Hello,

We sell radio-controlled helicopters and their spares under our own brand, and have them made under contract. For our 450-class machines we need a metal-cased digital micro servo. Three of them work the swashplate, and robot builders will buy it too. We expect to take 15,000 a year.

It must fit frames already in use. The bay is 23.4 by 12.4 mm and open along one long side, so the servo slides in sideways with its tabs resting on the frame. Four M2 screws hold it, on a pattern of 27.8 by 6.7 mm. Keep it within 35 mm over the tabs, 23 mm below the frame's top face and 35 mm in total height. Below the frame, 8 mm is free past one end of the bay for the lead. The shaft takes our 25-tooth horns, 4.9 mm across the spline, with an M2.5 screw. The lead plugs on three 0.64 mm square pins at 2.54 mm pitch.

Supply is 6.0 to 8.4 V, and commands are pulses centred on 1520 microseconds at up to 333 Hz. At 8.4 V we want 0.54 N m at peak, and 60 degrees in 0.065 s or less without load. In flight it must hold 1.4 kg on a 12.5 mm arm. Travel is 60 degrees each way, with no more than 1 degree of free play. Everything in the bag, horns included, may weigh 25 g.

Crashes are normal. A jammed linkage must not burn the servo out within a minute, and an owner must be able to change stripped gears with hand tools, without soldering. It flies outdoors in dry weather.

It sells as the best servo in our range and should look it on the shelf. Pack a choice of horns with it. We can pay 25 dollars each, packed.

Regards,
Product manager, helicopters

The designer's answer:

All heights are from the underside of the case; x runs from the middle of the footprint towards the lead.

**What the swashplate asks**

1. **Loads.** Holding 1.4 kg on 12.5 mm takes 1.4 × 9.81 × 0.0125 = 0.17 N m. The 0.54 N m peak puts 0.54 / 0.0125 = 43 N in the push rod. I treat the peak as a rare load and a third of it, 0.18 N m, as the working rating.

**A motor as wide as the case**

2. **Motor.** The bay allows a case 23 × 12 mm. I choose a coreless motor 11.85 across that gives 8.4 V / 4,189 rad/s × 1.6 A = 3.2 mN m. Walls of 1 mm would leave room for a 10 mm motor. Even if torque fell only with the square of the diameter, the output would drop to about 0.38 N m.

3. **Windows.** In its 11.9 bore the motor leaves 0.05 mm of wall at each side, which can't be machined reliably. So the wall is opened by a window 3 wide, at whose edges it is 0.24 thick. The windows also show the can to the air.

4. **Height.** Floor, film, room for components, board and motor stack up to 18.6 mm, and the tabs rest on the frame at 20.4. A motor 3 mm longer would push the tabs up to 23.4 and break the 23 mm limit.

**233 to 1 between axes 10.7 mm apart**

5. **Ratio.** With 92% efficiency a stage, the peak torque asks for about 235 to 1. The speed allows at most 260. Teeth of 10:49, 15:57, 11:43 and 10:32 give 232.9, and with it 0.535 N m, which rounds to the 0.54 asked for.

6. **Four stages, not three.** The last wheel must turn inside a chamber of 5.05 radius. Three stages need about 6.2 to 1 each, which brings the last module down to about 0.16. With four it is 0.3. The peak tooth force is 0.535 / 0.0048 = 111 N. Over 2.3 mm of full face, with a form factor near 3, the root sees about 480 MPa; the finer tooth would see about 900.

7. **Two pins.** Set out in a line, the four centre distances add up to 21.5 mm. So gears 1 and 3 share a middle pin at x = -0.65, and gear 2 runs on a short pin above the motor, 1 mm beside its axis. Gear 1 has a hollow hub, which lets a post rise inside it and hold the middle pin, for which the deck is too thin.

8. **Middle pin.** At peak about 155 N presses on it over gear 3's 3.9 mm bore, between seats 6.73 apart from middle to middle. Taken as midway, the moment is 155 × (6.73/4 - 3.9/8) = 185 N mm, or about 1,100 MPa in a 1.2 mm pin. That calls for a hardened pin of 60 HRC.

9. **Plain bores.** The price decides this: the compound gears run directly on their pins, and only the output gets ball bearings.

**An output shaft that also stops and measures**

10. **Bearings.** The upper bearing must pass over the 4.9 spline, so its bore is 5; a 5 × 9 × 2.5 leaves 0.5 of wall in the 10 mm boss. The lower one is 3 × 6 × 2. At peak a rod at 12.5 mm adds about 72 N to the upper bearing and the gear about 83 N, so up to 155 N. In the single horn's 6 mm hole the rod would add 150 N, which makes 233 N. The bearing is ordered with a static rating of at least 160 N, which covers only the first. A 5 × 8 × 2 would make the servo 0.5 lower, but by my estimate it carries 120 N at best, 35 N too little.

11. **Stop.** A lug under the wheel meets the ends of a track in the deck at about 92 degrees each way and protects the sensor.

12. **Sensor.** A potentiometer under the deck fits a D bore in the shaft's tail. A magnetic sensor would need a magnet and a second board under the shaft, which the price speaks against. The potentiometer's slit shaft springs against the bore and takes up the play.

**Three case parts on four screws**

13. **Split.** A middle body carries motor, pins, lower bearing and sensor. A cover holds the upper bearing, the other pin ends and the tabs, and a cup closes the electronics. Four M1.2 × 20 screws run through cover and body into the cup, with 2.2 mm of thread engaged. Separate screws for cover and cup would double their number. The price of one set is that the cup comes loose when an owner opens the gears.

14. **Material.** Aluminium 6061-T6 carries the motor's heat. The case weighs about 7.9 g; in zinc it would weigh over 11 g more and take the servo past 25 g.

15. **Looks.** The case is anodised black. Five shallow bands and the edges of lid and foot are cut bright afterwards.

**Making 15,000 a year**

- **Case parts:** milled from bar in two set-ups each, and clamped again for the bright cuts after anodising. Die casting would still leave every seat, bore and thread to machine, with walls down to 0.24 mm. Bearing and pin seats are cut in one set-up, and the body is located from the motor's pilot hole, because the first mesh depends on that distance.
- **Compound gears and motor pinion:** moulded in 16MnCr5 powder, sintered, reamed (the motor pinion: sized with a punch) in the bore and case-hardened. A hob can't run out where a pinion stands against a wheel, and pressing separate pinions on would add three joints in thin rims.
- **Output gear:** moulded in 420 stainless powder. Its wheel is hobbed, then the part is hardened and both journals are ground.
- **Horns:** PA6, injection moulded; a single, a double and a cross.
- **Grommet and film:** moulded NBR, and die-cut polyester.
- **Control board:** four-layer FR4 with components on one side.
- **Bought:** motor, potentiometer, bearings, pins, shims, screws, lead and socket.

**Board and lead**

16. The board lies with its bare side on the motor's brush cap and is soldered to the motor's two pins. Its components face the film on the cup's floor. Three wires with a service loop reach the sensor. The lead leaves through a grommet clamped at the lower seam. No wire is tied to the cup.

17. The board limits the current to 1.6 A and cuts a stall back to 0.55 A after 1 s. Above 70 °C the limit is 0.55 A at once. The firmware never sets it lower, because 1.4 kg in flight needs 0.51 A.

**Assembly**

1. Seat the lower bearing. Bond the pinion to the motor, then the motor into the body with its nose in the pilot hole.
2. Push in both pins. Drop on gears 1, 2 and 3, then the output gear.
3. Add shims, grease and the upper bearing, then the cover. Its chamber meets the body's lip before the pins reach their seats.
4. Bond the potentiometer from below; it centres itself on the shaft while the glue is wet.
5. Fit the board with its lead and grommet, and solder from below, in the open.
6. Stick the film in the cup, close the cup over the grommet and tighten the screws crosswise. Pack the horns and their screw loose.

For service, four screws free the cover and every gear but the motor pinion lifts straight off. The shims go back, and the float is checked. Motor, pinion and potentiometer are bonded and aren't owner's spares.

**Check against the brief**

- Bay and lead: met. The case is 23 × 12 in a bay of 23.4 × 12.4, and the grommet stands 2.9 out of the end, below the frame, where 8 is free.
- Tabs 31.6 (limit 35), depth 20.4 (23), height 32.2, or 34.6 with the double horn and its screw on (35); screw pattern 27.8 × 6.7, spline of 25 teeth on 4.9 and plug at 2.54 pitch: met.
- Peak torque: to be tested. By calculation it is 0.535 N m at the shaft, and the upper bearing sees up to 155 N with the rod at 12.5 mm, but 233 N with it at 6 mm, against a static rating of at least 160 N. Gear flanks see an estimated 2,200 MPa. Both need a test with repeated stalls.
- 1.4 kg in flight: the torque is there, at about 0.51 A. Heat is to be tested: 0.51² × 5 ohms = 1.3 W over 24 cm² of case, at 10 W/m²K, means some 54 K in still air. That could start the cut-back at 70 °C without airflow. A helicopter that loses its swashplate can hit someone, and to the firmware an overload in flight looks like a jam, so the limit stays at 0.55 A or more in both. Motor and board must be tested at the heat this allows, with 1.4 kg on the arm, since 0.55 A is only 7% above the need.
- Speed: 0.058 s from the motor's free speed; to be tested with gear drag.
- Travel: met, 60 degrees each way, since the stop allows about 92.
- Free play: to be tested. The teeth give 0.26 degrees; with pins and bearings I estimate 0.6.
- Supply, signal and jam for a minute: to be tested; they depend on firmware still to be written.
- Mass: to be tested. The target is 21.5 g with horns, but the parts add up to about 24.3 g by estimate.
- Gear change without soldering: met for the three gears on pins and the output gear; missed for the motor pinion, which is bonded. A cure needs a motor that is clamped and plugged in, not glued and soldered, at more cost. Would you accept a new servo when this one gear strips?
- Dry outdoor use: to be tested for dust at the open windows.
- Looks and a choice of horns: bright-cut black case and three horns; the buyer judges the look.
- 25 dollars: not costed. Moulded gears, plain pins, the potentiometer and one set of screws serve it, but the cost must be worked out from quotes for 15,000 a year before release.

Weak spots I accept: the windows aren't sealed, so there is no IP rating, and without power the output is free.

Still open:

- Repeated stalls at peak torque: the test holds up release.
- Heat with 1.4 kg on the arm and the limit at 0.55 A: the test holds up release.
- Horn holes at 11 mm and nearer: at peak they load the upper bearing past 160 N. Either they go, which leaves the cross horn without any, or the bearing must be rated for at least 233 N.
- Cost: the quotes hold up release.
- Motor pinion: waits for the buyer's answer. A motor that an owner can change isn't in the model that follows.

design.py (build123d, millimetres) builds the pieces and their assembly, and ends with product, the parts list, where each made piece names the folder of its shop programs. Its other words: bodies: what moves as one, the first standing still; joins: how the copies of a body hold; joints: a tree, each at 0 in the pose drawn; couples: gears, screws, belts and cables; cables: drawn only; order: each copy with the way it comes from, and how far; show: about six seconds of the product at work; beside: lies by the product; yearly: how many are made in a year; spec: the ratings, loads, sizes and flows of such a product; drives: what moves each axis; tools: tool points with their payload; tolerances: datums, sizes and fits that matter, by piece. Part 1 of 2:

FILE: design.py
"""Metal-cased digital micro servo: three-part aluminium case, coreless motor, four spur stages, potentiometer and control board."""
import math

from build123d import *


# Case: cup, body and cover, one on the other
CASE_L, CASE_W, CASE_R = 23, 12, 1
CUP_H, BODY_H, COVER_H = 8.3, 11, 7.7
BODY_Z, DECK_Z = CUP_H, CUP_H + BODY_H
EDGE = 0.2  # bright chamfers and lead-ins
FOOT_EDGE = 0.3
LIP_PLAY = 0.03  # a side
OUTPUT_X = 5.65
WINDOW_W, WINDOW_Z, WINDOW_LAND = 3, 3.4, 0.7  # the windows end a land short of the upper seam, at the motor's face

# Gear stages: module, pinion teeth, wheel teeth, shift of the pinion (the wheel's is its negative), the wheel's addendum in modules, backlash
# The two slow stages have stub teeth, which leave their pinions a rim of 1.2 tooth depths, and little backlash: with the pins' play, the output has half a degree
STAGES = [(0.15, 10, 49, 0.4, 1, 0.05), (0.15, 15, 57, 0.3, 0.9, 0.04), (0.2, 11, 43, 0.4, 0.8, 0.02), (0.3, 10, 32, 0.4, 0.8, 0.01)]
PRESSURE_ANGLE = 20
PINION_ADDENDUM, WHEEL_DEDENDUM, TIP_CLEARANCE, ROOT_ROUND = 0.9, 1.25, 0.25, 0.4  # in modules
CENTRES = [m * (pinion + wheel) / 2 for m, pinion, wheel, *_ in STAGES]
RATIOS = [wheel / pinion for _, pinion, wheel, *_ in STAGES]
MIDDLE_X = OUTPUT_X - CENTRES[3]
MOTOR_X, SECOND_X = MIDDLE_X - CENTRES[0], MIDDLE_X - CENTRES[1]
MOTOR_Z = DECK_Z - WINDOW_LAND

# Compound gears 1 to 3 on their pins
# The bores are too small for the grinder: they are reamed soft, and after hardening a tight one is lapped on a wire to a plug gauge
# Teeth under module 0.3, and pinions that stand against a wheel, are moulded in steel powder instead of hobbed
MIDDLE_PIN_D, MIDDLE_PIN_L, SHORT_PIN_D, SHORT_PIN_L = 1.2, 7.9, 1, 3.9
PIN_PLAY, PIN_LEAD_IN = 0.005, 0.1  # the pins are ground to g6 and to length, and push by hand into blind seats at both ends
GEAR_BORES = (MIDDLE_PIN_D + 0.03, SHORT_PIN_D, MIDDLE_PIN_D)  # H7; the fast gear runs freer, since its play doesn't reach the output
WHEEL_FACES, GEAR_LENGTHS, GEAR_GAP = (0.6, 0.6, 1.3), (2.4, 2.1, 3.9), 0.1
BELL_D, BELL_H, BELL_BORE, BELL_DEPTH = 3.6, 1.5, 2.6, 0.9  # the first gear's hub, which reaches down over the middle pin's post
SHIM_D, SHIM_BORE, SHIM_T, END_FLOAT = 2, 1.3, 0.1, 0.05  # a shim of 0.05, 0.1 or 0.15 sets the float
PINION_L, PINION_PLAY = 0.9, 0.01  # a side, for the retaining compound in its D bore

# Deck, with its lip, the posts of the two pins and the stop track
DECK_T, LIP_H, WHEEL_ROOM_R = 0.6, 1.6, 3.95
POST_D, POST_H, MIDDLE_SEAT, SHORT_SEAT = 2.4, BELL_DEPTH + GEAR_GAP, 1.1, 0.7
STOP_R, STOP_D, STOP_TRACK_W, STOP_ANGLE = 3.5, 1.3, 1.6, 90
POCKET_Z = MOTOR_Z + DECK_T
GEAR_ZS = (POCKET_Z + GEAR_GAP, DECK_Z + LIP_H + GEAR_GAP, POCKET_Z + GEAR_GAP + GEAR_LENGTHS[0])
POST_ZS = (POCKET_Z + POST_H, GEAR_ZS[1])
PINS = [(MIDDLE_X, MIDDLE_PIN_D, POST_ZS[0] - MIDDLE_SEAT, MIDDLE_PIN_L), (SECOND_X, SHORT_PIN_D, POST_ZS[1] - SHORT_SEAT, SHORT_PIN_L)]  # place, diameter, foot, length

# Open ball bearings MR63 and MR95: bore, outside, width
LOWER_BEARING, UPPER_BEARING = (3, 6, 2), (5, 9, 2.5)
BEARING_PLAY = 0.004  # on the diameter: seats H6, journals g5
BEARING_SINK, BEARING_WAY_D, SHOULDER_T = 0.2, 6.6, 0.6
LOWER_BEARING_Z = POCKET_Z - BEARING_SINK - LOWER_BEARING[2]
ROOF_T, ROOF_RELIEF_D, ROOF_RELIEF = 0.45, 6.8, 0.1
OUTPUT_SHIM_D, OUTPUT_SHIM_BORE, OUTPUT_FLOAT = 5.8, 5.05, 0.02  # the shim under the upper inner ring is picked in steps of 0.02 for this float

# Cover
TAB_SPAN, TAB_Z, TAB_T, TAB_FILLET = 31.6, 1.1, 1.2, 0.5
TAB_HOLE_D, TAB_PITCH_X, TAB_PITCH_Y = 2.5, 27.8, 6.7
TAB_SLOT_W, TAB_SLOT_L = 1.5, 2.9
SHIELD_R, SHIELD_H, SHIELD_END_X, SHIELD_END_W, SHIELD_CORNER = 5.25, 0.5, -9.8, 6.6, 1
BEVEL_H, BEVEL_ANGLE = 0.3, 30  # round lid and shield
BOSS_D, BOSS_H, SPLINE_WAY_D = 10, 1.2, 5.1
RECESS_R, RECESS_DEPTH, RECESS_CORNER = 1.3, 0.9, 0.4
COVER_TOP = COVER_H + SHIELD_H + BOSS_H
CHAMBER_R, PIN_BOSS_D = 5.05, 2.6
CHAMBER_H, PIN_BOSS_Z = [GEAR_ZS[k] + GEAR_LENGTHS[k] + SHIM_T + END_FLOAT - DECK_Z for k in (2, 1)]
PIN_END_ROOM, PIN_FUNNEL = 0.15, 0.15  # the longest pin stays clear of its seat's floor, and the lip has entered before the pins meet their funnels
PIN_ENDS = [foot + length + PIN_END_ROOM - DECK_Z for _, _, foot, length in PINS]
UPPER_BEARING_Z = DECK_Z + COVER_TOP - ROOF_T - OUTPUT_FLOAT - UPPER_BEARING[2]

# Case screws M1.2
SCREW_PITCH_X, SCREW_PITCH_Y = 20.8, 9.8
SCREW_D, SCREW_LEAD, SCREW_HEAD_D, SCREW_HEAD_H = 1.2, 0.25, 2.1, 1
SCREW_L, SCREW_WAY_D, THREAD_DEPTH, TAP_DRILL_DEPTH = 20, 1.3, 2.8, 3.6
SCREW_PLACES = [(i * SCREW_PITCH_X / 2, j * SCREW_PITCH_Y / 2) for i, j in ((-1, -1), (1, -1), (1, 1), (-1, 1))]

# Body and cup
MOTOR_BORE = 11.9
GROOVES, GROOVE_W, GROOVE_PITCH, GROOVE_Z, GROOVE_DEPTH = 5, 1, 2, 1, 0.15  # cut bright, after anodising
GROOVE_GAP, GROOVE_RUN_OUT_R = 7.4, 3  # the plain land round each window; the radius with which a groove ends
END_WALL, ROOM_W, ROOM_CORNER, ROOM_FILLET = 0.8, 10.4, 2.7, 1.6
FLOOR_T = 0.5
SPIGOT_H, SPIGOT_START_X = 0.8, -1
SENSOR_ROOM_W, SENSOR_ROOM_R, SENSOR_PLAY = 9, 3, 0.05
RELIEF_L, RELIEF_W, RELIEF_R, RELIEF_H = 2.2, 7.2, 1, 4  # room for the grommet's inner flange

# Output shaft: 25-tooth servo spline, tapped M2.5
SPLINE_TEETH, SPLINE_D, SPLINE_ROOT_D, SPLINE_LAND, SPLINE_LEAD_IN = 25, 4.9, 4.3, 0.1, 0.3
SPLINE_TOP_Z = 32.2
HORN_THREAD, HORN_LEAD = 2.5, 0.45
HORN_THREAD_DEPTH, HORN_HOLE_DEPTH = 4.5, 6
OUTPUT_FACE, TAIL_D = 2.5, 3.5
STOP_L, STOP_WEB_L, STOP_WEB_T = 3.4, 2, 1
SOCKET_DEPTH, SOCKET_PLAY = 3.2, 0.02  # D bore, in which the sensor's shaft slides dry and never bottoms
OUTPUT_L = SPLINE_TOP_Z - LOWER_BEARING_Z
OUTPUT_SEAT_Z = UPPER_BEARING_Z - SHIM_T - LOWER_BEARING_Z
OUTPUT_WHEEL_Z, JOURNAL_L = OUTPUT_SEAT_Z - OUTPUT_FACE, SHIM_T + UPPER_BEARING[2] + ROOF_RELIEF

# Coreless motor, size 1215
MOTOR_D, CAN_L, CAN_R, CAP_D, CAP_L = 11.85, 14, 0.6, 11.6, 1
CAN_WALL, MAGNET_D, WINDING_T, AIR_GAP = 0.7, 8.8, 0.5, 0.2
MOTOR_SHAFT_D, MOTOR_SHAFT_L, NOSE_D, NOSE_H = 1, 1.3, 2.9, 0.3
NOSE_PLAY = 0.01  # the nose, h9, slips into a reamed H7 pilot hole in the deck, which sets the first mesh while the can's glue is wet
SHAFT_END_D, SHAFT_FLAT = 0.8, 0.28  # the stepped, flatted end that carries the pinion
CAP_FOOT_D, CAP_FOOT_H, MOTOR_PIN_D, MOTOR_PIN_L, MOTOR_PIN_X, MOTOR_PIN_Y = 10, 0.3, 0.6, 1.4, 2, 3.8
MOTOR_VOLTS, MOTOR_OHMS, MOTOR_RPM, STAGE_EFFICIENCY = 8.4, 5, 40000, 0.92

# Potentiometer
POT_W, POT_H, POT_R, POT_WALL = 7.6, 3.4, 2.2, 0.7
POT_BUSH_D, POT_BUSH_H, POT_PILOT_D = 4.9, 0.4, 5
POT_SHAFT_D, POT_SHAFT_L, POT_FLAT = 1.5, 3.5, 0.4
POT_SLIT, POT_TIP_L, POT_SPRING = 0.3, 0.6, 0.025  # the shaft is slit, and each tip springs against the D bore, so that it has no play
POT_TAG_X, POT_TAG_PITCH, POT_TAG_L, TAG_W, TAG_T = -3, 1.5, 1, 0.8, 0.2
POT_Z = LOWER_BEARING_Z - SHOULDER_T

# Board: its bare side lies on the motor's brush cap and its parts face the film on the cup's floor
BOARD_T, BOARD_PLAY, FILM_T = 0.8, 0.25, 0.1
BOARD_Z = MOTOR_Z - CAN_L - CAP_L - CAP_FOOT_H
LEAD_PADS = [(6.1, y) for y in (-1.5, 0, 1.5)]  # minus, plus, signal
MOTOR_PADS = [(MOTOR_X + MOTOR_PIN_X, y) for y in (-MOTOR_PIN_Y, MOTOR_PIN_Y)]
POT_PADS = [(1.35, k * POT_TAG_PITCH) for k in (-1, 0, 1)]  # minus, wiper, plus
LEAD_HOLE_D, MOTOR_HOLE_D, WIRE_HOLE_D, WIRE_D, WIRE_BEND = 0.7, 0.8, 0.5, 0.6, 1.9
SHUNT_OHMS, CURRENT_LIMIT = 0.03, 1.6

# Grommet: widths and heights
FLANGE, FLANGE_T, NOSE_ROOT, NOSE_TIP, NOSE_L = (6.2, 3.8), 1.1, (5.4, 3), (4.6, 2.2), 1.8
NOTCH, INNER_FLANGE, INNER_FLANGE_T = (4.8, 2), (5.2, 3.6), 0.8
NECK_SQUEEZE = 0.12  # a side: cup and body close the neck on the lead
GROMMET_R, CORE_D, LEAD_WEB = 0.3, 1.2, 0.4
LEAD_Z = CUP_H - NOTCH[1] / 2

# Socket: JR pattern, three contacts for 0.64 square pins
CONTACT_PITCH, CONTACT_W, CONTACT_L, CONTACT_BORE = 2.54, 1.5, 11, 0.7
PLUG_W, PLUG_T, PLUG_L, PLUG_BEVEL = 7.9, 2.7, 14.2, 0.4
PLUG_STEP, PLUG_STEP_L, FUNNEL_W, FUNNEL_L, LATCH_L, LATCH_X = 0.15, 4.8, 2, 0.8, 2.6, 6
PLUG_RIB = (3.6, 0.4, 0.2)

# Horns: distances of the link holes from the axis
HUB_D, HUB_H, ARM_T, ARM_TIP_D, LINK_HOLE_D, ARM_OVERHANG = 6.6, 4.6, 1.6, 4.4, 1, 2.3
SINGLE_HOLES, DOUBLE_HOLES, CROSS_HOLES = (6, 8.5, 11, 13.5, 16), (7.5, 10, 12.5, 15), (6.5, 9)
HORN_SOCKET_DEPTH, HORN_DRAFT, HORN_FILLET = 3, 1, 0.4
HORN_GRIP = 0.01  # a side: a thumb pushes the nylon on the spline
RIB_GAP, RIB_L = 3.4, 12  # a rib runs out along each edge of the long arms
RIB_H, CROSS_ARM_T = 1.3, 2.4  # the cross has narrow arms without ribs, and is thicker
HORN_RECESS_D, HORN_RECESS_DEPTH, HORN_WAY_D = 4.4, 0.6, 2.7
HORN_SCREW_L, HORN_SCREW_HEAD_D, HORN_SCREW_HEAD_H = 4, 4.2, 1.4

UP = (Align.CENTER, Align.CENTER, Align.MIN)
DOWN = (Align.CENTER, Align.CENTER, Align.MAX)


def polar(radius, degrees):
    return radius * math.cos(math.radians(degrees)), radius * math.sin(math.radians(degrees))


def top_edges(builder):
    return builder.faces().sort_by(Axis.Z)[-1].outer_wire().edges()


def circles_at(builder, z, diameter):
    return builder.edges().filter_by(GeomType.CIRCLE).filter_by(lambda e: abs(e.radius - diameter / 2) < 1e-4 and abs(e.center().Z - z) < 1e-4)


# ---------------------------------------------------------------- sketches

def tip_radius(module, teeth, shift, addendum):
    return module * (teeth / 2 + shift + addendum)


def gear_sketch(module, teeth, shift, addendum, dedendum, backlash, turn=0):
    """Involute spur teeth, one of them centred on the angle turn. Each flank runs into the root by a round, without a corner."""
    alpha, pitch, round_r = math.radians(PRESSURE_ANGLE), 360 / teeth, ROOT_ROUND * module
    base, tip, root = module * teeth / 2 * math.cos(alpha), tip_radius(module, teeth, shift, addendum), module * (teeth / 2 + shift - dedendum)
    base_half = (math.pi / 2 + 2 * shift * math.tan(alpha) - backlash / 2 / module) / teeth + math.tan(alpha) - alpha

    def involute(roll):
        """Radius and half the tooth's angle, where so much has rolled off the base circle."""
        return math.hypot(base, roll), math.degrees(base_half - roll / base + math.atan(roll / base))

    centre_roll, tip_roll = (math.sqrt(max(r**2 - base**2, 0)) for r in (root + round_r, tip))
    start = max(centre_roll - round_r, 0)
    flank = [involute(start + (tip_roll - start) * share) for share in (0, 0.35, 0.55, 0.8, 1)]
    if start:
        foot, root_half = flank[0], involute(centre_roll)[1] + math.degrees(round_r / base)
    else:  # radial under the base circle
        foot, root_half = (math.sqrt(root**2 + 2 * root * round_r), flank[0][1]), flank[0][1] + math.degrees(math.asin(round_r / (root + round_r)))
    with BuildLine(mode=Mode.PRIVATE) as tooth:
        for side in (-1, 1):
            RadiusArc(polar(root, side * root_half), polar(foot[0], side * foot[1]), -side * round_r)
            if not start:
                Line(*[polar(r, side * half) for r, half in (foot, flank[0])])
            for arc in (flank[:3], flank[2:]):
                ThreePointArc(*[polar(r, side * half) for r, half in arc])
        Line(polar(tip, -flank[-1][1]), polar(tip, flank[-1][1]))
        Line(polar(root, root_half), polar(root, pitch - root_half))
    with BuildSketch(mode=Mode.PRIVATE) as sketch:
        make_face([edge.rotate(Axis.Z, turn + k * pitch) for k in range(teeth) for edge in tooth.edges()])
    return sketch.sketch


def pinion_sketch(stage):
    """Turned to mesh with its wheel, which lies along x."""
    module, teeth, wheel, shift, addendum, backlash = STAGES[stage]
    return gear_sketch(module, teeth, shift, PINION_ADDENDUM, addendum + TIP_CLEARANCE, backlash, 0 if wheel % 2 else 180 / teeth)


def wheel_sketch(stage):
    module, _, teeth, shift, addendum, backlash = STAGES[stage]
    return gear_sketch(module, teeth, -shift, addendum, WHEEL_DEDENDUM, backlash)


def spline_sketch(under=0):
    pitch, land = 360 / SPLINE_TEETH, math.degrees(SPLINE_LAND / SPLINE_D)
    tooth = [(SPLINE_ROOT_D, land - pitch / 2), (SPLINE_D, -land), (SPLINE_D, land), (SPLINE_ROOT_D, pitch / 2 - land)]
    with BuildSketch(mode=Mode.PRIVATE) as sketch:
        Polygon(*[polar(d / 2 - under, k * pitch + a) for k in range(SPLINE_TEETH) for d, a in tooth], align=None)
    return sketch.sketch


def case_sketch(length=CASE_L, inset=0):
    with BuildSketch(mode=Mode.PRIVATE) as sketch:
        RectangleRounded(length - 2 * inset, CASE_W - 2 * inset, CASE_R - inset)
    return sketch.sketch


def chamber_sketch(inset=0):
    with BuildSketch(mode=Mode.PRIVATE) as sketch:
        SlotCenterToCenter(2 * OUTPUT_X, 2 * (CHAMBER_R - inset))
    return sketch.sketch


def room_sizes(inset):
    return CASE_L / 2 - END_WALL - inset, ROOM_W / 2 - inset, ROOM_CORNER - inset * (2 - math.sqrt(2))


def room_sketch(inset=0):
    """The cup's room: round under the motor, its other corners cut to pass the screws."""
    x, y, corner = room_sizes(inset)
    with BuildSketch(mode=Mode.PRIVATE) as sketch:
        with BuildLine():
            Polyline((MOTOR_X, -y), (x - corner, -y), (x, corner - y), (x, y - corner), (x - corner, y), (MOTOR_X, y))
            ThreePointArc((MOTOR_X, y), (MOTOR_X - y, 0), (MOTOR_X, -y))
        make_face()
        fillet(sketch.vertices().filter_by(lambda v: v.X > 0), ROOM_FILLET)
    return sketch.sketch


def spigot_sketch():
    with BuildSketch(mode=Mode.PRIVATE) as sketch:
        add(room_sketch(LIP_PLAY))
        with Locations((SPIGOT_START_X, 0)):
            Rectangle(CASE_L, CASE_W, align=(Align.MAX, Align.CENTER), mode=Mode.SUBTRACT)
    return sketch.sketch


def relief_sketch():
    with BuildSketch(mode=Mode.PRIVATE) as sketch:
        with Locations((CASE_L / 2 - END_WALL - RELIEF_L / 2, 0)):
            RectangleRounded(RELIEF_L, RELIEF_W, RELIEF_R)
    return sketch.sketch


def sensor_room_sketch():
    """Its two flats key the potentiometer."""
    with BuildSketch(mode=Mode.PRIVATE) as sketch:
        with Locations((OUTPUT_X, 0)):
            RectangleRounded(POT_W + 2 * SENSOR_PLAY, SENSOR_ROOM_W, SENSOR_ROOM_R)
    return sketch.sketch


def deck_pocket_sketch():
    """Room for the first wheel, the way in for the lower bearing, and the track of the stop lug."""
    with BuildSketch(mode=Mode.PRIVATE) as sketch:
        with Locations((MIDDLE_X, 0)):
            Circle(WHEEL_ROOM_R)
        with Locations((OUTPUT_X, 0)):
            Circle(BEARING_WAY_D / 2)
        with BuildLine(mode=Mode.PRIVATE):
            track = CenterArc((OUTPUT_X, 0), STOP_R, -STOP_ANGLE, 2 * STOP_ANGLE)
        SlotArc(track, STOP_TRACK_W)
    return sketch.sketch


def tab_sketch():
    with BuildSketch(mode=Mode.PRIVATE) as sketch:
        add(case_sketch(TAB_SPAN))
        with GridLocations(TAB_SPAN, 0, 2, 1):
            SlotOverall(2 * TAB_SLOT_L, TAB_SLOT_W, mode=Mode.SUBTRACT)
    return sketch.sketch


def lid_sketch():
    """The lid's face, less the four recesses of the screw heads."""
    with BuildSketch(mode=Mode.PRIVATE) as sketch:
        Rectangle(CASE_L, CASE_W)
        with GridLocations(SCREW_PITCH_X + 2 * RECESS_R, SCREW_PITCH_Y + 2 * RECESS_R, 2, 2):
            RectangleRounded(4 * RECESS_R, 4 * RECESS_R, RECESS_R, mode=Mode.SUBTRACT)
        fillet(sketch.vertices().filter_by(lambda v: abs(v.X) > CASE_L / 2 - EDGE or abs(v.Y) > CASE_W / 2 - EDGE), RECESS_CORNER)
    return sketch.sketch


def shield_sketch():
    """Round about the output, with straight flanks that taper toward the motor end."""
    run, half = OUTPUT_X - SHIELD_END_X, SHIELD_END_W / 2
    x, y = polar(SHIELD_R, 180 - math.degrees(math.atan2(half, run) + math.acos(SHIELD_R / math.hypot(run, half))))
    with BuildSketch(mode=Mode.PRIVATE) as sketch:
        with BuildLine():
            Polyline((OUTPUT_X + x, y), (SHIELD_END_X, half), (SHIELD_END_X, -half), (OUTPUT_X + x, -y))
            ThreePointArc((OUTPUT_X + x, -y), (OUTPUT_X + SHIELD_R, 0), (OUTPUT_X + x, y))
        make_face()
        fillet(sketch.vertices().group_by(Axis.X)[0], SHIELD_CORNER)
    return sketch.sketch


def groove_run_out():
    return math.sqrt(GROOVE_RUN_OUT_R**2 - (GROOVE_RUN_OUT_R - GROOVE_DEPTH) ** 2)


def groove_sketch():
    """A band round each end of the body that runs out short of the windows."""
    land = GROOVE_GAP + 2 * groove_run_out()
    with BuildSketch(mode=Mode.PRIVATE) as sketch:
        add(case_sketch(inset=-GROOVE_DEPTH))
        add(case_sketch(inset=GROOVE_DEPTH), mode=Mode.SUBTRACT)
        with Locations((MOTOR_X, 0)):
            Rectangle(land, 2 * CASE_W, mode=Mode.SUBTRACT)
            with GridLocations(land, CASE_W + 2 * (GROOVE_RUN_OUT_R - GROOVE_DEPTH), 2, 2):
                Circle(GROOVE_RUN_OUT_R)
    return sketch.sketch


def flatted_sketch(diameter, flat, play=0):
    """A shaft's D section; flat is measured from the axis."""
    with BuildSketch(mode=Mode.PRIVATE) as sketch:
        Circle(diameter / 2 + play)
        with Locations((flat + play, 0)):
            Rectangle(diameter, 2 * diameter, align=(Align.MIN, Align.CENTER), mode=Mode.SUBTRACT)
    return sketch.sketch


def lead_in_ring(radius, z, size):
    """What a 45 degree chamfer takes off the tips of teeth that end at z."""
    with BuildPart(mode=Mode.PRIVATE) as ring:
        with BuildSketch(Plane.XZ):
            Polygon((radius - 2 * size, z + size), (radius + size, z - 2 * size), (radius + size, z + size), align=None)
        revolve(axis=Axis.Z)
    return ring.part


# ---------------------------------------------------------------- case

def make_gear_cover():
    tabs, shield, block, roof, seat = tab_sketch(), shield_sketch(), case_sketch(), COVER_TOP - ROOF_T, UPPER_BEARING[1] + BEARING_PLAY
    bevel_w = BEVEL_H * math.tan(math.radians(BEVEL_ANGLE))
    with BuildPart() as cover:
        # Tabs, blended into the end walls
        with BuildSketch(Plane.XY.offset(TAB_Z)):
            Rectangle(TAB_SPAN + 2, CASE_W + 2)
        extrude(amount=TAB_T)
        extrude(block, amount=COVER_H - RECESS_DEPTH)
        fillet(cover.edges().filter_by(lambda e: abs(e.center().Z - TAB_Z - TAB_T) < 1e-4 and abs(e.center().X) < CASE_L / 2 + 0.1 and abs(e.center().Y) < CASE_W / 2 + 0.1), TAB_FILLET)
        extrude(tabs, amount=COVER_H, mode=Mode.INTERSECT)
        with Locations((0, 0, TAB_Z + TAB_T)), GridLocations(TAB_PITCH_X, TAB_PITCH_Y, 2, 2):
            Hole(TAB_HOLE_D / 2)
        # Lid, shield and bearing boss
        with BuildSketch(Plane.XY.offset(COVER_H - RECESS_DEPTH)):
            add(lid_sketch())
        extrude(amount=RECESS_DEPTH)
        chamfer(top_edges(cover), bevel_w, BEVEL_H, reference=cover.faces().sort_by(Axis.Z)[-1])
        with BuildSketch(Plane.XY.offset(COVER_H)):
            add(shield)
        extrude(amount=SHIELD_H)
        chamfer(top_edges(cover), bevel_w, BEVEL_H, reference=cover.faces().sort_by(Axis.Z)[-1])
        with Locations((OUTPUT_X, 0, COVER_H + SHIELD_H)):
            Cylinder(BOSS_D / 2, BOSS_H, align=UP)
        chamfer(top_edges(cover), EDGE)
        # Gear chamber
        extrude(chamber_sketch(), amount=CHAMBER_H, mode=Mode.SUBTRACT)
        with Locations((SECOND_X, 0, PIN_BOSS_Z)):
            Cylinder(PIN_BOSS_D / 2, CHAMBER_H - PIN_BOSS_Z, align=UP)
        with Locations((OUTPUT_X, 0, 0)):
            Cylinder(seat / 2, roof, align=UP, mode=Mode.SUBTRACT)
            Cylinder(ROOF_RELIEF_D / 2, roof + ROOF_RELIEF, align=UP, mode=Mode.SUBTRACT)
            Cylinder(SPLINE_WAY_D / 2, COVER_TOP, align=UP, mode=Mode.SUBTRACT)
        for (x, pin, *_), mouth, end in zip(PINS, (CHAMBER_H, PIN_BOSS_Z), PIN_ENDS):
            with Locations(Location((x, 0, mouth), (180, 0, 0))):
                CounterSinkHole(pin / 2, pin / 2 + PIN_FUNNEL, end - mouth, 90)
        chamfer(cover.faces().sort_by(Axis.Z)[0].inner_wires()[0].edges() + circles_at(cover, CHAMBER_H, seat), EDGE)
        with Locations(*SCREW_PLACES):
            Hole(SCREW_WAY_D / 2)
    return cover.part


def make_middle_body():
    seat = LOWER_BEARING[1] + BEARING_PLAY
    with BuildPart() as body:
        extrude(case_sketch(), amount=BODY_H)
        with BuildSketch(*[Plane.XY.offset(GROOVE_Z + k * GROOVE_PITCH) for k in range(GROOVES)]):
            add(groove_sketch())
        extrude(amount=GROOVE_W, mode=Mode.SUBTRACT)
        # Lip for the cover and spigot for the cup
        with BuildSketch(Plane.XY.offset(BODY_H)):
            add(chamber_sketch(LIP_PLAY))
        extrude(amount=LIP_H)
        chamfer(top_edges(body), EDGE)
        extrude(spigot_sketch(), amount=SPIGOT_H, dir=(0, 0, -1))
        # Gear pocket, and a post with a blind seat for each pin
        with BuildSketch(Plane.XY.offset(POCKET_Z - BODY_Z)):
            add(deck_pocket_sketch())
        extrude(amount=BODY_H, mode=Mode.SUBTRACT)
        for (x, pin, foot, _), top in zip(PINS, POST_ZS):
            with Locations((x, 0, top - BODY_Z)):
                Cylinder(POST_D / 2, POST_H, align=DOWN)
                CounterSinkHole(pin / 2, pin / 2 + PIN_LEAD_IN, top - foot, 90)
        # Motor bore and windows
        with Locations((MOTOR_X, 0, MOTOR_Z - BODY_Z)):
            Box(WINDOW_W, 2 * CASE_W, 2 * BODY_H, align=DOWN, mode=Mode.SUBTRACT)
            Cylinder(MOTOR_BORE / 2, 2 * BODY_H, align=DOWN, mode=Mode.SUBTRACT)
            # Pilot hole for the motor's nose, and room for its pinion
            Cylinder(NOSE_D / 2, MOTOR_SHAFT_L + GEAR_GAP, align=UP, mode=Mode.SUBTRACT)
        chamfer(circles_at(body, MOTOR_Z - BODY_Z, NOSE_D), PIN_LEAD_IN)
        # Sensor room, grommet relief and bearing seat
        with BuildSketch(Plane.XY.offset(POT_Z - BODY_Z)):
            add(sensor_room_sketch())
        extrude(amount=-BODY_H, mode=Mode.SUBTRACT)
        with BuildSketch(Plane.XY.offset(LEAD_Z + RELIEF_H / 2 - BODY_Z)):
            add(relief_sketch())
        extrude(amount=-RELIEF_H, mode=Mode.SUBTRACT)
        with Locations((OUTPUT_X, 0, LOWER_BEARING_Z - BODY_Z)):
            Cylinder(seat / 2, BODY_H, align=UP, mode=Mode.SUBTRACT)
            Hole(POT_PILOT_D / 2)
        chamfer(circles_at(body, POCKET_Z - BODY_Z, seat), BEARING_SINK)
        with Locations(*SCREW_PLACES):
            Hole(SCREW_WAY_D / 2)
    return body.part


def make_bottom_cup():
    with BuildPart() as cup:
        extrude(case_sketch(), amount=CUP_H)
        chamfer(cup.edges().group_by(Axis.Z)[0], FOOT_EDGE)
        # Room
        with BuildSketch(Plane.XY.offset(FLOOR_T)):
            add(room_sketch())
        extrude(amount=CUP_H, mode=Mode.SUBTRACT)
        chamfer(cup.faces().sort_by(Axis.Z)[-1].inner_wires()[0].edges(), EDGE)
        # Motor bore and windows
        with Locations((MOTOR_X, 0, WINDOW_Z)):
            Box(WINDOW_W, 2 * CASE_W, CUP_H, align=UP, mode=Mode.SUBTRACT)
            Cylinder(MOTOR_BORE / 2, CUP_H, align=UP, mode=Mode.SUBTRACT)
        # Seat of the grommet
        with BuildSketch(Plane.XY.offset(LEAD_Z - RELIEF_H / 2)):
            add(relief_sketch())
        extrude(amount=RELIEF_H, mode=Mode.SUBTRACT)
        with Locations((CASE_L / 2, 0, LEAD_Z)):
            Box(3 * END_WALL, *NOTCH, mode=Mode.SUBTRACT)
        # Tapped M1.2
        with Locations(*[(x, y, CUP_H) for x, y in SCREW_PLACES]):
            Hole(SCREW_D / 2, THREAD_DEPTH)
            Hole((SCREW_D - SCREW_LEAD) / 2, TAP_DRILL_DEPTH)
    return cup.part


# ---------------------------------------------------------------- gears

def pinion_lead_in(stage, z):
    module, teeth, _, shift, *_ = STAGES[stage]
    return lead_in_ring(tip_radius(module, teeth, shift, PINION_ADDENDUM), z, module / 2)


def gear_mouth(index, floor):
    """What is hollow under a compound gear's bore: the pin's lead-in, over a bell if floor is its depth."""
    with BuildPart(mode=Mode.PRIVATE) as mouth:
        with Locations((0, 0, floor)):
            Cone(GEAR_BORES[index] / 2 + PIN_LEAD_IN, GEAR_BORES[index] / 2, PIN_LEAD_IN, align=UP)
        if floor:
            Cylinder(BELL_BORE / 2, floor, align=UP)
    return mouth.part


def compound_gear(index, bore, floor=0):
    """The wheel of one stage under the pinion of the next."""
    with BuildPart() as gear:
        extrude(pinion_sketch(index + 1), amount=GEAR_LENGTHS[index], dir=(0, 0, 1))
        add(pinion_lead_in(index + 1, GEAR_LENGTHS[index]), mode=Mode.SUBTRACT)
        extrude(wheel_sketch(index), amount=WHEEL_FACES[index], dir=(0, 0, 1))
        if floor:
            Cylinder(BELL_D / 2, BELL_H, align=UP)
        add(gear_mouth(index, floor), mode=Mode.SUBTRACT)
        Hole(bore / 2)
    return gear.part


def make_first_gear(bore=GEAR_BORES[0]):
    return compound_gear(0, bore, BELL_DEPTH)


def make_second_gear(bore=GEAR_BORES[1]):
    return compound_gear(1, bore)


def make_third_gear(bore=GEAR_BORES[2]):
    return compound_gear(2, bore)


def make_motor_pinion(stock=0):
    """With stock, which is left a side in the bore, it is the blank."""
    with BuildPart() as pinion:
        extrude(pinion_sketch(0), amount=PINION_L, dir=(0, 0, 1))
        add(pinion_lead_in(0, PINION_L), mode=Mode.SUBTRACT)
        extrude(flatted_sketch(SHAFT_END_D, SHAFT_FLAT, PINION_PLAY - stock), amount=PINION_L, dir=(0, 0, 1), mode=Mode.SUBTRACT)
    return pinion.part


def make_output_gear(stock=0):
    """Shaft, wheel and spline in one. With stock, which is left a side on the two journals, it is the blank: its wheel is a plain disc, and it has no thread."""
    module, _, teeth, shift, addendum, _ = STAGES[3]
    spline_z, journal = OUTPUT_SEAT_Z + JOURNAL_L, stock - BEARING_PLAY / 2
    with BuildPart() as gear:
        # Journals, wheel and stop lug
        Cylinder(LOWER_BEARING[0] / 2 + journal, LOWER_BEARING[2], align=UP)
        chamfer(gear.edges().group_by(Axis.Z)[0], EDGE)
        with Locations((0, 0, LOWER_BEARING[2])):
            Cylinder(TAIL_D / 2, OUTPUT_WHEEL_Z - LOWER_BEARING[2], align=UP)
        with Locations((STOP_R, 0, OUTPUT_WHEEL_Z)):
            Cylinder(STOP_D / 2, STOP_L, align=DOWN)
            Box(STOP_R, STOP_WEB_T, STOP_WEB_L, align=(Align.MAX, Align.CENTER, Align.MAX))
        with BuildSketch(Plane.XY.offset(OUTPUT_WHEEL_Z)):
            if stock:
                Circle(tip_radius(module, teeth, -shift, addendum))
            else:
                add(wheel_sketch(3))
        extrude(amount=OUTPUT_FACE)
        with Locations((0, 0, OUTPUT_SEAT_Z)):
            Cylinder(UPPER_BEARING[0] / 2 + journal, JOURNAL_L, align=UP)
        extrude(flatted_sketch(POT_SHAFT_D, POT_FLAT, SOCKET_PLAY), amount=SOCKET_DEPTH, dir=(0, 0, 1), mode=Mode.SUBTRACT)
        chamfer(gear.faces().sort_by(Axis.Z)[0].inner_wires()[0].edges(), PIN_LEAD_IN)
        # Spline and the horn screw's thread
        with BuildSketch(Plane.XY.offset(spline_z)):
            add(spline_sketch())
        extrude(amount=OUTPUT_L - spline_z)
        add(lead_in_ring(SPLINE_D / 2, OUTPUT_L, SPLINE_LEAD_IN + SPLINE_LAND / 2), mode=Mode.SUBTRACT)
        with Locations((0, 0, OUTPUT_L)):
            Hole((HORN_THREAD - HORN_LEAD) / 2, HORN_HOLE_DEPTH)
            if not stock:
                CounterSinkHole(HORN_THREAD / 2, HORN_THREAD / 2 + EDGE / 2, HORN_THREAD_DEPTH, 90)
    return gear.part


# ---------------------------------------------------------------- electrics and rubber

def make_control_board():
    with BuildPart() as board:
        extrude(room_sketch(BOARD_PLAY), amount=BOARD_T, dir=(0, 0, 1))
        with Locations(*LEAD_PADS):
            Hole(LEAD_HOLE_D / 2)
        with Locations(*MOTOR_PADS):
            Hole(MOTOR_HOLE_D / 2)
        with Locations(*POT_PADS):
            Hole(WIRE_HOLE_D / 2)
    return board.part


def make_insulating_film():
    with BuildPart() as film:
        extrude(room_sketch(BOARD_PLAY), amount=FILM_T, dir=(0, 0, 1))
    return film.part


def lead_way_sketch():
    """Three lobes, which follow the flat lead into the grooves between its cores."""
    with BuildSketch(mode=Mode.PRIVATE) as sketch:
        with GridLocations(CORE_D, 0, 3, 1):
            Circle(CORE_D / 2)
        Rectangle(2 * CORE_D, LEAD_WEB)
    return sketch.sketch


def make_grommet():
    """The case's end face lies at x = 0, and the lead runs along x."""
    with BuildPart() as grommet:
        with BuildSketch(Plane.YZ):
            RectangleRounded(*FLANGE, GROMMET_R)
        extrude(amount=FLANGE_T)
        for x, size in ((FLANGE_T, NOSE_ROOT), (FLANGE_T + NOSE_L, NOSE_TIP)):
            with BuildSketch(Plane.YZ.offset(x)):
                RectangleRounded(*size, GROMMET_R)
        loft()
        with BuildSketch(Plane.YZ):
            Rectangle(*[size + 2 * NECK_SQUEEZE for size in NOTCH])
        extrude(amount=-END_WALL)
        with BuildSketch(Plane.YZ.offset(-END_WALL)):
            RectangleRounded(*INNER_FLANGE, GROMMET_R)
        extrude(amount=-INNER_FLANGE_T)
        with BuildSketch(Plane.YZ):
            add(lead_way_sketch())
        extrude(amount=FLANGE_T + NOSE_L, both=True, mode=Mode.SUBTRACT)
    return grommet.part


# ---------------------------------------------------------------- horns

def horn(arms, holes, root_d, thickness=ARM_T, ribbed=True):
    """The arms lie on z = 0, and the spline socket opens upward."""
    tip = holes[-1] + ARM_OVERHANG - ARM_TIP_D / 2
    flank = math.degrees(math.acos((root_d - ARM_TIP_D) / 2 / tip))
    (x0, y0), (x1, y1) = polar(root_d / 2, flank), polar(ARM_TIP_D / 2, flank)
    with BuildSketch() as arm:
        with BuildLine():
            Polyline((tip + x1, y1), (x0, y0), (x0, -y0), (tip + x1, -y1))
            ThreePointArc((tip + x1, -y1), (tip + ARM_TIP_D / 2, 0), (tip + x1, y1))
        make_face()
    with BuildSketch() as plan:
        with PolarLocations(0, arms):
            add(arm.sketch)
        Circle(HUB_D / 2 + HORN_FILLET + EDGE / 2)
        fillet(plan.vertices().filter_by(lambda v: math.hypot(v.X, v.Y) < holes[0] and abs(v.Y) > EDGE), 2 * HORN_FILLET)
    with BuildPart() as ribs:
        with BuildSketch(Plane.XZ):
            Polygon((0, 0), (RIB_L, 0), (RIB_L, thickness), (root_d / 2, thickness + RIB_H), (0, thickness + RIB_H), align=None)
        extrude(amount=root_d, both=True)
        extrude(arm.sketch, amount=HUB_H, dir=(0, 0, 1), mode=Mode.INTERSECT)
        Box(3 * RIB_L, RIB_GAP, 3 * HUB_H, mode=Mode.SUBTRACT)
    with BuildPart() as part:
        extrude(plan.sketch, amount=thickness, dir=(0, 0, 1))
        with Locations((0, 0, thickness)):
            Cone(HUB_D / 2, HUB_D / 2 - (HUB_H - thickness) * math.tan(math.radians(HORN_DRAFT)), HUB_H - thickness, align=UP)
        fillet(circles_at(part, thickness, HUB_D), HORN_FILLET)
        if ribbed:
            with PolarLocations(0, arms):
                add(ribs.part)
        with BuildSketch(Plane.XY.offset(HUB_H)):
            add(spline_sketch(HORN_GRIP))
        extrude(amount=-HORN_SOCKET_DEPTH, mode=Mode.SUBTRACT)
        with Locations((0, 0, HUB_H)):
            CounterSinkHole(HORN_WAY_D / 2, SPLINE_D / 2 + SPLINE_LAND, HUB_H, 90)
        Cylinder(HORN_RECESS_D / 2, HORN_RECESS_DEPTH, align=UP, mode=Mode.SUBTRACT)
        for radius in holes:
            with PolarLocations(radius, arms):
                Hole(LINK_HOLE_D / 2)
    return part.part


def make_single_horn():
    return horn(1, SINGLE_HOLES, HUB_D + EDGE)


def make_double_horn():
    return horn(2, DOUBLE_HOLES, HUB_D + EDGE)


def make_cross_horn():
    return horn(4, CROSS_HOLES, ARM_TIP_D, CROSS_ARM_T, ribbed=False)


# ---------------------------------------------------------------- bought parts

def make_motor_can():
    """Front face on z = 0. The magnet hangs from the front wall, inside the winding."""
    with BuildPart() as can:
        Cylinder(MOTOR_D / 2, CAN_L, align=DOWN)
        fillet(top_edges(can), CAN_R)
        chamfer(can.edges().group_by(Axis.Z)[0], (MOTOR_D - CAP_D) / 2)
        with Locations((0, 0, -CAN_WALL)):
            Cylinder(MOTOR_D / 2 - CAN_WALL, CAN_L, align=DOWN, mode=Mode.SUBTRACT)
            Cylinder(MAGNET_D / 2, CAN_L - 4 * CAN_WALL, align=DOWN)
        Cylinder((NOSE_D - NOSE_PLAY) / 2, NOSE_H, align=UP)
        Hole(MOTOR_SHAFT_D / 2 + 0.02)
    return can.part


def make_motor_brush_cap():
    with BuildPart() as cap:
        with Locations((0, 0, -CAN_L)):
            Cylinder(CAP_D / 2, CAP_L, align=DOWN)
            chamfer(cap.edges().group_by(Axis.Z)[0], EDGE)
            Cylinder(CAP_FOOT_D / 2, CAP_L + CAP_FOOT_H, align=DOWN)
            Cylinder(MOTOR_D / 2 - CAN_WALL, CAN_WALL, align=UP)
            Cylinder(MOTOR_SHAFT_D / 2 + 0.02, 2 * CAN_WALL, mode=Mode.SUBTRACT)
        with Locations((MOTOR_PIN_X, 0, BOARD_Z - MOTOR_Z)), GridLocations(0, 2 * MOTOR_PIN_Y, 1, 2):
            Cylinder(MOTOR_PIN_D / 2, MOTOR_PIN_L, align=DOWN)
    return cap.part


def make_motor_rotor():
    """Shaft, commutator disc and hollow winding."""
    disc_z, shoulder = CAN_WALL + END_FLOAT - CAN_L, MOTOR_SHAFT_L - PINION_L
    with BuildPart() as rotor:
        with Locations((0, 0, disc_z)):
            Cylinder(MAGNET_D / 2 + AIR_GAP + WINDING_T, -disc_z - CAN_WALL - END_FLOAT, align=UP)
        with Locations((0, 0, disc_z + CAN_WALL)):
            Cylinder(MAGNET_D / 2 + AIR_GAP, CAN_L, align=UP, mode=Mode.SUBTRACT)
        with Locations((0, 0, shoulder)):
            Cylinder(MOTOR_SHAFT_D / 2, shoulder + CAN_L + CAN_WALL - END_FLOAT, align=DOWN)
        extrude(flatted_sketch(SHAFT_END_D, SHAFT_FLAT), amount=MOTOR_SHAFT_L, dir=(0, 0, 1))
        chamfer(top_edges(rotor), PIN_LEAD_IN)
    return rotor.part


def make_potentiometer_body():
    """The face that is bonded under the deck lies on z = 0."""
    with BuildPart() as body:
        with BuildSketch():
            RectangleRounded(POT_W, POT_W, POT_R)
        extrude(amount=-POT_H)
        Cylinder(POT_BUSH_D / 2, POT_BUSH_H, align=UP)
        with Locations((0, 0, -POT_WALL)):
            Cylinder(POT_W / 2 - POT_WALL, POT_H - 2 * POT_WALL, align=DOWN, mode=Mode.SUBTRACT)
            Cylinder(POT_SHAFT_D / 2 + 0.02, POT_H, align=UP, mode=Mode.SUBTRACT)
        with Locations((POT_TAG_X, 0, -POT_H)), GridLocations(0, POT_TAG_PITCH, 1, 3):
            Box(TAG_T, TAG_W, POT_TAG_L, align=DOWN)
    return body.part


def make_potentiometer_shaft():
    section = flatted_sketch(POT_SHAFT_D, POT_FLAT)
    with BuildPart() as shaft:
        with Locations((0, 0, -POT_H / 2)):
            Cylinder(POT_W / 2 - POT_WALL - AIR_GAP, POT_H - 2 * POT_WALL - 2 * END_FLOAT)
            Cylinder(POT_SHAFT_D / 2, POT_H / 2 + POT_BUSH_H, align=UP)
        extrude(section, amount=POT_SHAFT_L - POT_TIP_L, dir=(0, 0, 1))
        with BuildSketch(Plane.XY.offset(POT_SHAFT_L)), GridLocations(2 * (SOCKET_PLAY + POT_SPRING), 0, 2, 1):
            add(section)
        extrude(amount=-POT_TIP_L)
        add(lead_in_ring(POT_SHAFT_D / 2, POT_SHAFT_L, EDGE), mode=Mode.SUBTRACT)
        chamfer(top_edges(shaft).filter_by(Axis.Y), PIN_LEAD_IN)
        with Locations((0, 0, POT_BUSH_H)):
            Box(POT_SLIT, 2 * POT_SHAFT_D, POT_SHAFT_L, align=(Align.MAX, Align.CENTER, Align.MIN), mode=Mode.SUBTRACT)
    return shaft.part


def bearing_ring(size, inner):
    bore, outside, width = size
    race = (outside - bore) / 8
    with BuildPart() as ring:
        Cylinder(bore / 2 + race if inner else outside / 2, width, align=UP)
        Hole(bore / 2 if inner else bore / 2 + race + 0.02)
        if inner:
            chamfer(ring.edges().filter_by(GeomType.CIRCLE).group_by(SortBy.RADIUS)[0], 0.1)
        else:
            chamfer(ring.edges().filter_by(GeomType.CIRCLE).group_by(SortBy.RADIUS)[-1], 0.1)
            with Locations((0, 0, 0), (0, 0, width)):
                Cylinder(outside / 2 - race, 0.3, mode=Mode.SUBTRACT)
    return ring.part


def make_lower_bearing_inner():
    return bearing_ring(LOWER_BEARING, True)


def make_lower_bearing_outer():
    return bearing_ring(LOWER_BEARING, False)


def make_upper_bearing_inner():
    return bearing_ring(UPPER_BEARING, True)


def make_upper_bearing_outer():
    return bearing_ring(UPPER_BEARING, False)


def dowel(d, length):
    with BuildPart() as pin:
        Cylinder((d - PIN_PLAY) / 2, length, align=UP)
        chamfer(pin.edges().filter_by(GeomType.CIRCLE), 0.08)
    return pin.part


def make_middle_pin():
    return dowel(MIDDLE_PIN_D, MIDDLE_PIN_L)


def make_short_pin():
    return dowel(SHORT_PIN_D, SHORT_PIN_L)


def washer(outside, bore):
    with BuildPart() as shim:
        Cylinder(outside / 2, SHIM_T, align=UP)
        Hole(bore / 2)
    return shim.part


def make_shim():
    return washer(SHIM_D, SHIM_BORE)


def make_output_shim():
    return washer(OUTPUT_SHIM_D, OUTPUT_SHIM_BORE)


def pan_screw(d, length, head_d, head_h):
    with BuildPart() as screw:
        Cylinder(head_d / 2, head_h, align=UP)
        fillet(top_edges(screw), 0.55 * head_h)
        Cylinder(d / 2, length, align=DOWN)
        chamfer(screw.edges().group_by(Axis.Z)[0], d / 10)
        for plane in (Plane.XZ, Plane.YZ):  # cross recess
            with BuildSketch(plane):
                Polygon((-0.33 * head_d, head_h), (-0.1 * head_d, 0.3 * head_h), (0.1 * head_d, 0.3 * head_h), (0.33 * head_d, head_h), align=None)
            extrude(amount=0.08 * head_d, both=True, mode=Mode.SUBTRACT)
    return screw.part


def make_case_screw():
    return pan_screw(SCREW_D, SCREW_L, SCREW_HEAD_D, SCREW_HEAD_H)


def make_horn_screw():
    return pan_screw(HORN_THREAD, HORN_SCREW_L, HORN_SCREW_HEAD_D, HORN_SCREW_HEAD_H)


def make_socket_housing():
    """The lead enters at x = 0, and the pins at the far end."""
    with BuildPart() as housing:
        with BuildSketch(Plane.YZ) as section:
            Rectangle(PLUG_W, PLUG_T)
            chamfer(section.vertices().group_by(Axis.Y)[-1], PLUG_BEVEL)
        extrude(amount=PLUG_L)
        with BuildSketch(Plane.YZ):
            RectangleRounded(PLUG_W + 2 * PLUG_STEP, PLUG_T + 2 * PLUG_STEP, PLUG_STEP)
        extrude(amount=PLUG_STEP_L)
        with Locations((PLUG_RIB[0] / 2, 0, PLUG_T / 2 + PLUG_STEP)):
            Box(*PLUG_RIB)
        with BuildSketch(Plane.YZ), GridLocations(CONTACT_PITCH, 0, 3, 1):
            Rectangle(CONTACT_W, CONTACT_W)
        extrude(amount=PLUG_L - FUNNEL_L, mode=Mode.SUBTRACT)
        with BuildSketch(Plane.YZ.offset(PLUG_L)), GridLocations(CONTACT_PITCH, 0, 3, 1):
            Rectangle(FUNNEL_W, FUNNEL_W)
        extrude(amount=-FUNNEL_L, taper=35, mode=Mode.SUBTRACT)
        with Locations((LATCH_X + LATCH_L / 2, 0, 0)), GridLocations(0, CONTACT_PITCH, 1, 3):
            Box(LATCH_L, CONTACT_W, PLUG_T, align=DOWN, mode=Mode.SUBTRACT)  # latch windows
    return housing.part


def make_socket_contact():
    with BuildPart() as contact:
        with BuildSketch(Plane.YZ.offset(PLUG_L - FUNNEL_L)):
            Rectangle(CONTACT_W, CONTACT_W)
            Rectangle(CONTACT_BORE, CONTACT_BORE, mode=Mode.SUBTRACT)
        extrude(amount=-CONTACT_L)
    return contact.part


# ---------------------------------------------------------------- the lead, tied in a hank

# The hank's plane: x across its six strands, y along them, z across the flat lead from orange to brown
HANK = Plane(origin=(28.6, 7.6, 15.7), x_dir=(0.84, 0.54, 0), z_dir=(0.52, -0.81, -0.29))

# Stations of the middle core in that plane: x, y and heading
HANK_PATH = [
    (-3, 1.5, -90), (-3.3, -4, -98), (-3.9, -10.6, -90), (0.7, -15, 0), (5, -10.6, 92), (3, -2, 92), (3, 2, 85), (5.6, 8, 70), (6.2, 12, 95),
    (2.8, 15.6, 180), (-0.9, 11.5, -88), (-0.6, 2, -90), (-0.6, -2, -92), (-1.5, -10.4, -92), (0.7, -12.6, 0), (2.6, -10.4, 92), (0.6, -2, 92),
    (0.6, 2, 90), (0.3, 11.5, 90), (2.8, 14.4, 0), (5, 11.8, -87), (4.4, 8.3, -110), (1.8, 2, -95), (1.8, -2, -88), (3.8, -10.5, -88),
    (0.7, -13.8, 180), (-2.7, -10.5, 90), (-2.1, -4.2, 83), (-1.8, 1, 90)]
RISER = [((15, 0, LEAD_Z), (1, 0, 0), (0, 1, 0)), ((19.7, 0.4, 11), (0.27, 0.08, 1), (-0.3, 1, 0)), ((21.6, 1.4, 18.4), (0.35, 0.15, 1), (-0.55, 0.8, 0.1)),
         ((24.2, 3, 21.2), (0.84, 0.54, 0), (-0.53, 0.82, 0.2))]  # place, heading and the way across
PLUG = Plane(origin=(27.4, 3.5, 24.5), x_dir=(-0.6, -0.72, 0.33), z_dir=(0.28, 0.2, 0.94))
TIE_D, TIE_TURNS, TIE_RADII, TIE_TAIL = 1.6, 2, (4.8, 2.8), (4.8, 3, 3.4)


def lead_core(k):
    """Places and headings of a core from its pad to its contact; k is -1 for brown, 0 for red and 1 for orange."""
    pad, inside = LEAD_PADS[k + 1], CASE_L / 2 - END_WALL - INNER_FLANGE_T
    way = [((*pad, BOARD_Z), (0, 0, 1)), ((inside, k * CORE_D, LEAD_Z), (1, 0, 0))]
    way += [(Vector(at) + Vector(across).normalized() * k * CORE_D, heading) for at, heading, across in RISER]
    way += [(HANK.from_local_coords((x, y, -k * CORE_D)), HANK.x_dir * polar(1, a)[0] + HANK.y_dir * polar(1, a)[1]) for x, y, a in HANK_PATH]
    return way + [(PLUG.from_local_coords((x, -k * CONTACT_PITCH, 0)), PLUG.x_dir) for x in (0, PLUG_L - FUNNEL_L - CONTACT_L)]


def twist_tie():
    """A free end, then two turns round the hank's waist."""
    a, b = TIE_RADII
    way = [(HANK.from_local_coords(TIE_TAIL), -HANK.z_dir - HANK.y_dir * 0.6)]
    for step in range(8 * TIE_TURNS + 3):
        c, s = polar(1, -45 * step)
        way.append((HANK.from_local_coords((a * c, TIE_D * (1 - step / 8), b * s)), HANK.x_dir * a * s - HANK.z_dir * b * c - HANK.y_dir * (TIE_D / 2 / math.pi)))
    return way


def sensor_wire(k):
    """A service loop under the potentiometer: it lets the board down by 7, and the motor's pins let go of it after 1.4."""
    (x, y), tag, r = POT_PADS[k], OUTPUT_X + POT_TAG_X, WIRE_BEND
    top, turn = POT_Z - POT_H - POT_TAG_L, OUTPUT_X - WIRE_D
    return [((tag, y, top), (0, 0, -1)), ((tag + r, y, top - r), (1, 0, 0)), ((turn, y, top - r), (1, 0, 0)), ((turn + r, y, top - 2 * r), (0, 0, -1)),
            ((turn, y, top - 3 * r), (-1, 0, 0)), ((x + r, y, top - 3 * r), (-1, 0, 0)), ((x, y, top - 4 * r), (0, 0, -1)), ((x, y, BOARD_Z), (0, 0, -1))]


def cable(d, finish, way):
    return {"d": d, "finish": finish, "through": [["case", [round(v, 2) for v in Vector(at)], [round(v, 3) for v in Vector(heading).normalized()]] for at, heading in way]}


if __name__ == "__main__":
    screw, shim, contact = make_case_screw(), make_shim(), make_socket_contact()
    assembly = Compound(children=[
        Location((0, 0, BODY_Z)) * make_middle_body(),  # Middle body-1
        Location((0, 0, 0)) * make_bottom_cup(),  # Bottom cup-1
        Location((0, 0, DECK_Z)) * make_gear_cover(),  # Gear cover-1
        *[Location((x, y, DECK_Z + COVER_H - RECESS_DEPTH), 30) * screw for x, y in SCREW_PLACES],  # Case screw
        Location((MOTOR_X, 0, MOTOR_Z)) * make_motor_can(),  # Motor can-1
        Location((MOTOR_X, 0, MOTOR_Z)) * make_motor_brush_cap(),  # Motor brush cap-1
        Location((MOTOR_X, 0, MOTOR_Z)) * make_motor_rotor(),  # Motor rotor-1
        Location((MOTOR_X, 0, MOTOR_Z + MOTOR_SHAFT_L - PINION_L)) * make_motor_pinion(),  # Motor pinion-1
        Location((MIDDLE_X, 0, POST_ZS[0] - MIDDLE_SEAT)) * make_middle_pin(),  # Middle pin-1
        Location((SECOND_X, 0, POST_ZS[1] - SHORT_SEAT)) * make_short_pin(),  # Short pin-1
        Location((MIDDLE_X, 0, GEAR_ZS[0])) * make_first_gear(),  # First gear-1
        Location((SECOND_X, 0, GEAR_ZS[1])) * make_second_gear(),  # Second gear-1
        Location((MIDDLE_X, 0, GEAR_ZS[2])) * make_third_gear(),  # Third gear-1
        Location((SECOND_X, 0, GEAR_ZS[1] + GEAR_LENGTHS[1] + END_FLOAT)) * shim,  # Shim-1
        Location((MIDDLE_X, 0, GEAR_ZS[2] + GEAR_LENGTHS[2] + END_FLOAT)) * shim,  # Shim-2
        Location((OUTPUT_X, 0, LOWER_BEARING_Z)) * make_output_gear(),  # Output gear-1
        Location((OUTPUT_X, 0, UPPER_BEARING_Z - SHIM_T)) * make_output_shim(),  # Output shim-1
        Location((OUTPUT_X, 0, LOWER_BEARING_Z)) * make_lower_bearing_inner(),  # Lower bearing inner-1
        Location((OUTPUT_X, 0, LOWER_BEARING_Z)) * make_lower_bearing_outer(),  # Lower bearing outer-1
        Location((OUTPUT_X, 0, UPPER_BEARING_Z)) * make_upper_bearing_inner(),  # Upper bearing inner-1
        Location((OUTPUT_X, 0, UPPER_BEARING_Z)) * make_upper_bearing_outer(),  # Upper bearing outer-1
        Location((OUTPUT_X, 0, POT_Z)) * make_potentiometer_body(),  # Potentiometer body-1
        Location((OUTPUT_X, 0, POT_Z)) * make_potentiometer_shaft(),  # Potentiometer shaft-1
        Location((0, 0, FLOOR_T)) * make_insulating_film(),  # Insulating film-1
        Location((0, 0, BOARD_Z), (180, 0, 0)) * make_control_board(),  # Control board-1
        Location((CASE_L / 2, 0, LEAD_Z)) * make_grommet(),  # Grommet-1
        Location(PLUG) * make_socket_housing(),  # Socket housing-1
        *[Location(PLUG) * Location((0, k * CONTACT_PITCH, 0)) * contact for k in (-1, 0, 1)],  # Socket contact
        Location((7, 20, 0), 48) * make_double_horn(),  # Double horn-1
        Location((8, 10.5, 0), 48) * make_single_horn(),  # Single horn-1
        Location((31.5, 32, 0), 3) * make_cross_horn(),  # Cross horn-1
        Location((19, 13, HORN_SCREW_HEAD_H), (180, 0, 0)) * make_horn_screw(),  # Horn screw-1
    ])

# Output at 8.4 V: the motor's torque at the board's current limit, and its free speed, through the four stages
RATIO = math.prod(RATIOS)
STALL = round(MOTOR_VOLTS / (MOTOR_RPM * math.pi / 30) * CURRENT_LIMIT * RATIO * STAGE_EFFICIENCY**4, 2)
MOTOR = "coreless DC motor, size 1215, can 11.85, nose 2.9 h9, shaft 1 with flatted end, 1.3 long (0/-0.2), end play 0.1 at most, solder pins, 8.4 V, 40000 rpm, 1.7 A at stall"
POTENTIOMETER = "servo potentiometer 5k linear, 7.6 mm body, slit D shaft 1.5, 220 degrees"
SOCKET = "servo socket JR 3-way, 2.54 pitch, 3 A, with crimp contacts"
ALUMINIUM, GEAR_STEEL = "aluminium 6061-T6", "case-hardening steel 16MnCr5"
MOTOR_PILOT = [MOTOR_X - NOSE_D / 2, 0, MOTOR_Z + NOSE_H - BODY_Z]
FROM_ABOVE, FROM_BELOW = {"from": [0, 0, 1], "travel": 20}, {"from": [0, 0, -1], "travel": 20}


def hinge(name, x, z, **more):
    return {"name": name, "type": "hinge", "on": "case", "moves": name, "at": [x, 0, z], "axis": [0, 0, 1], **more}


product = {
    "name": "Metal-cased digital micro servo",
    "yearly": 15000,
    "pieces": {
        # The case parts are anodised inside and out; only the five bands and the chamfers of lid and foot are cut bare
        "Middle body": {"folder": "middle_body", "material": ALUMINIUM, "finish": "#26262b anodised", "inside": "aluminium"},
        "Bottom cup": {"folder": "bottom_cup", "material": ALUMINIUM, "finish": "#26262b anodised",
                       "threads": [{"male": False, "d": SCREW_D, "pitch": SCREW_LEAD, "from": [x, y, CUP_H], "to": [x, y, CUP_H - THREAD_DEPTH]} for x, y in SCREW_PLACES]},
        "Gear cover": {"folder": "gear_cover", "material": ALUMINIUM, "finish": "#26262b anodised"},
        "Motor pinion": {"folder": "motor_pinion", "material": GEAR_STEEL, "finish": "steel"},
        "First gear": {"folder": "first_gear", "material": GEAR_STEEL, "finish": "steel"},
        "Second gear": {"folder": "second_gear", "material": GEAR_STEEL, "finish": "steel"},
        "Third gear": {"folder": "third_gear", "material": GEAR_STEEL, "finish": "steel"},
        "Output gear": {"folder": "output_gear", "material": "stainless steel 420", "finish": "stainless steel"},
        "Control board": {"folder": "control_board", "material": "FR4", "finish": "green plastic"},
        "Insulating film": {"folder": "insulating_film", "material": "PET", "finish": "#d08a20 plastic"},
        "Grommet": {"folder": "grommet", "material": "rubber NBR", "finish": "black rubber"},
        "Single horn": {"folder": "single_horn", "material": "PA6", "finish": "white plastic"},
        "Double horn": {"folder": "double_horn", "material": "PA6", "finish": "white plastic"},
        "Cross horn": {"folder": "cross_horn", "material": "PA6", "finish": "white plastic"},
        "Case screw": {"bought": "precision pan head screw M1.2 x 20, cross recess, with locking patch", "material": "stainless steel 304", "finish": "stainless steel", "grams": 0.18,
                       "threads": [{"male": True, "d": SCREW_D, "pitch": SCREW_LEAD, "from": [0, 0, 0], "to": [0, 0, -SCREW_L]}]},
        "Horn screw": {"bought": "precision pan head screw M2.5 x 4, cross recess, with locking patch", "material": "steel", "finish": "blackened steel", "grams": 0.25,
                       "threads": [{"male": True, "d": HORN_THREAD, "pitch": HORN_LEAD, "from": [0, 0, 0], "to": [0, 0, -HORN_SCREW_L]}]},
        "Motor can": {"bought": MOTOR, "material": "steel, nickel plated", "finish": "nickel", "grams": 5.8},
        "Motor brush cap": {"bought": MOTOR, "material": "PBT", "finish": "black plastic", "grams": 0.3},
        "Motor rotor": {"bought": MOTOR, "material": "copper winding on a steel shaft", "finish": "copper", "grams": 0.9},
        "Potentiometer body": {"bought": POTENTIOMETER, "material": "PBT", "finish": "black plastic", "grams": 0.35},
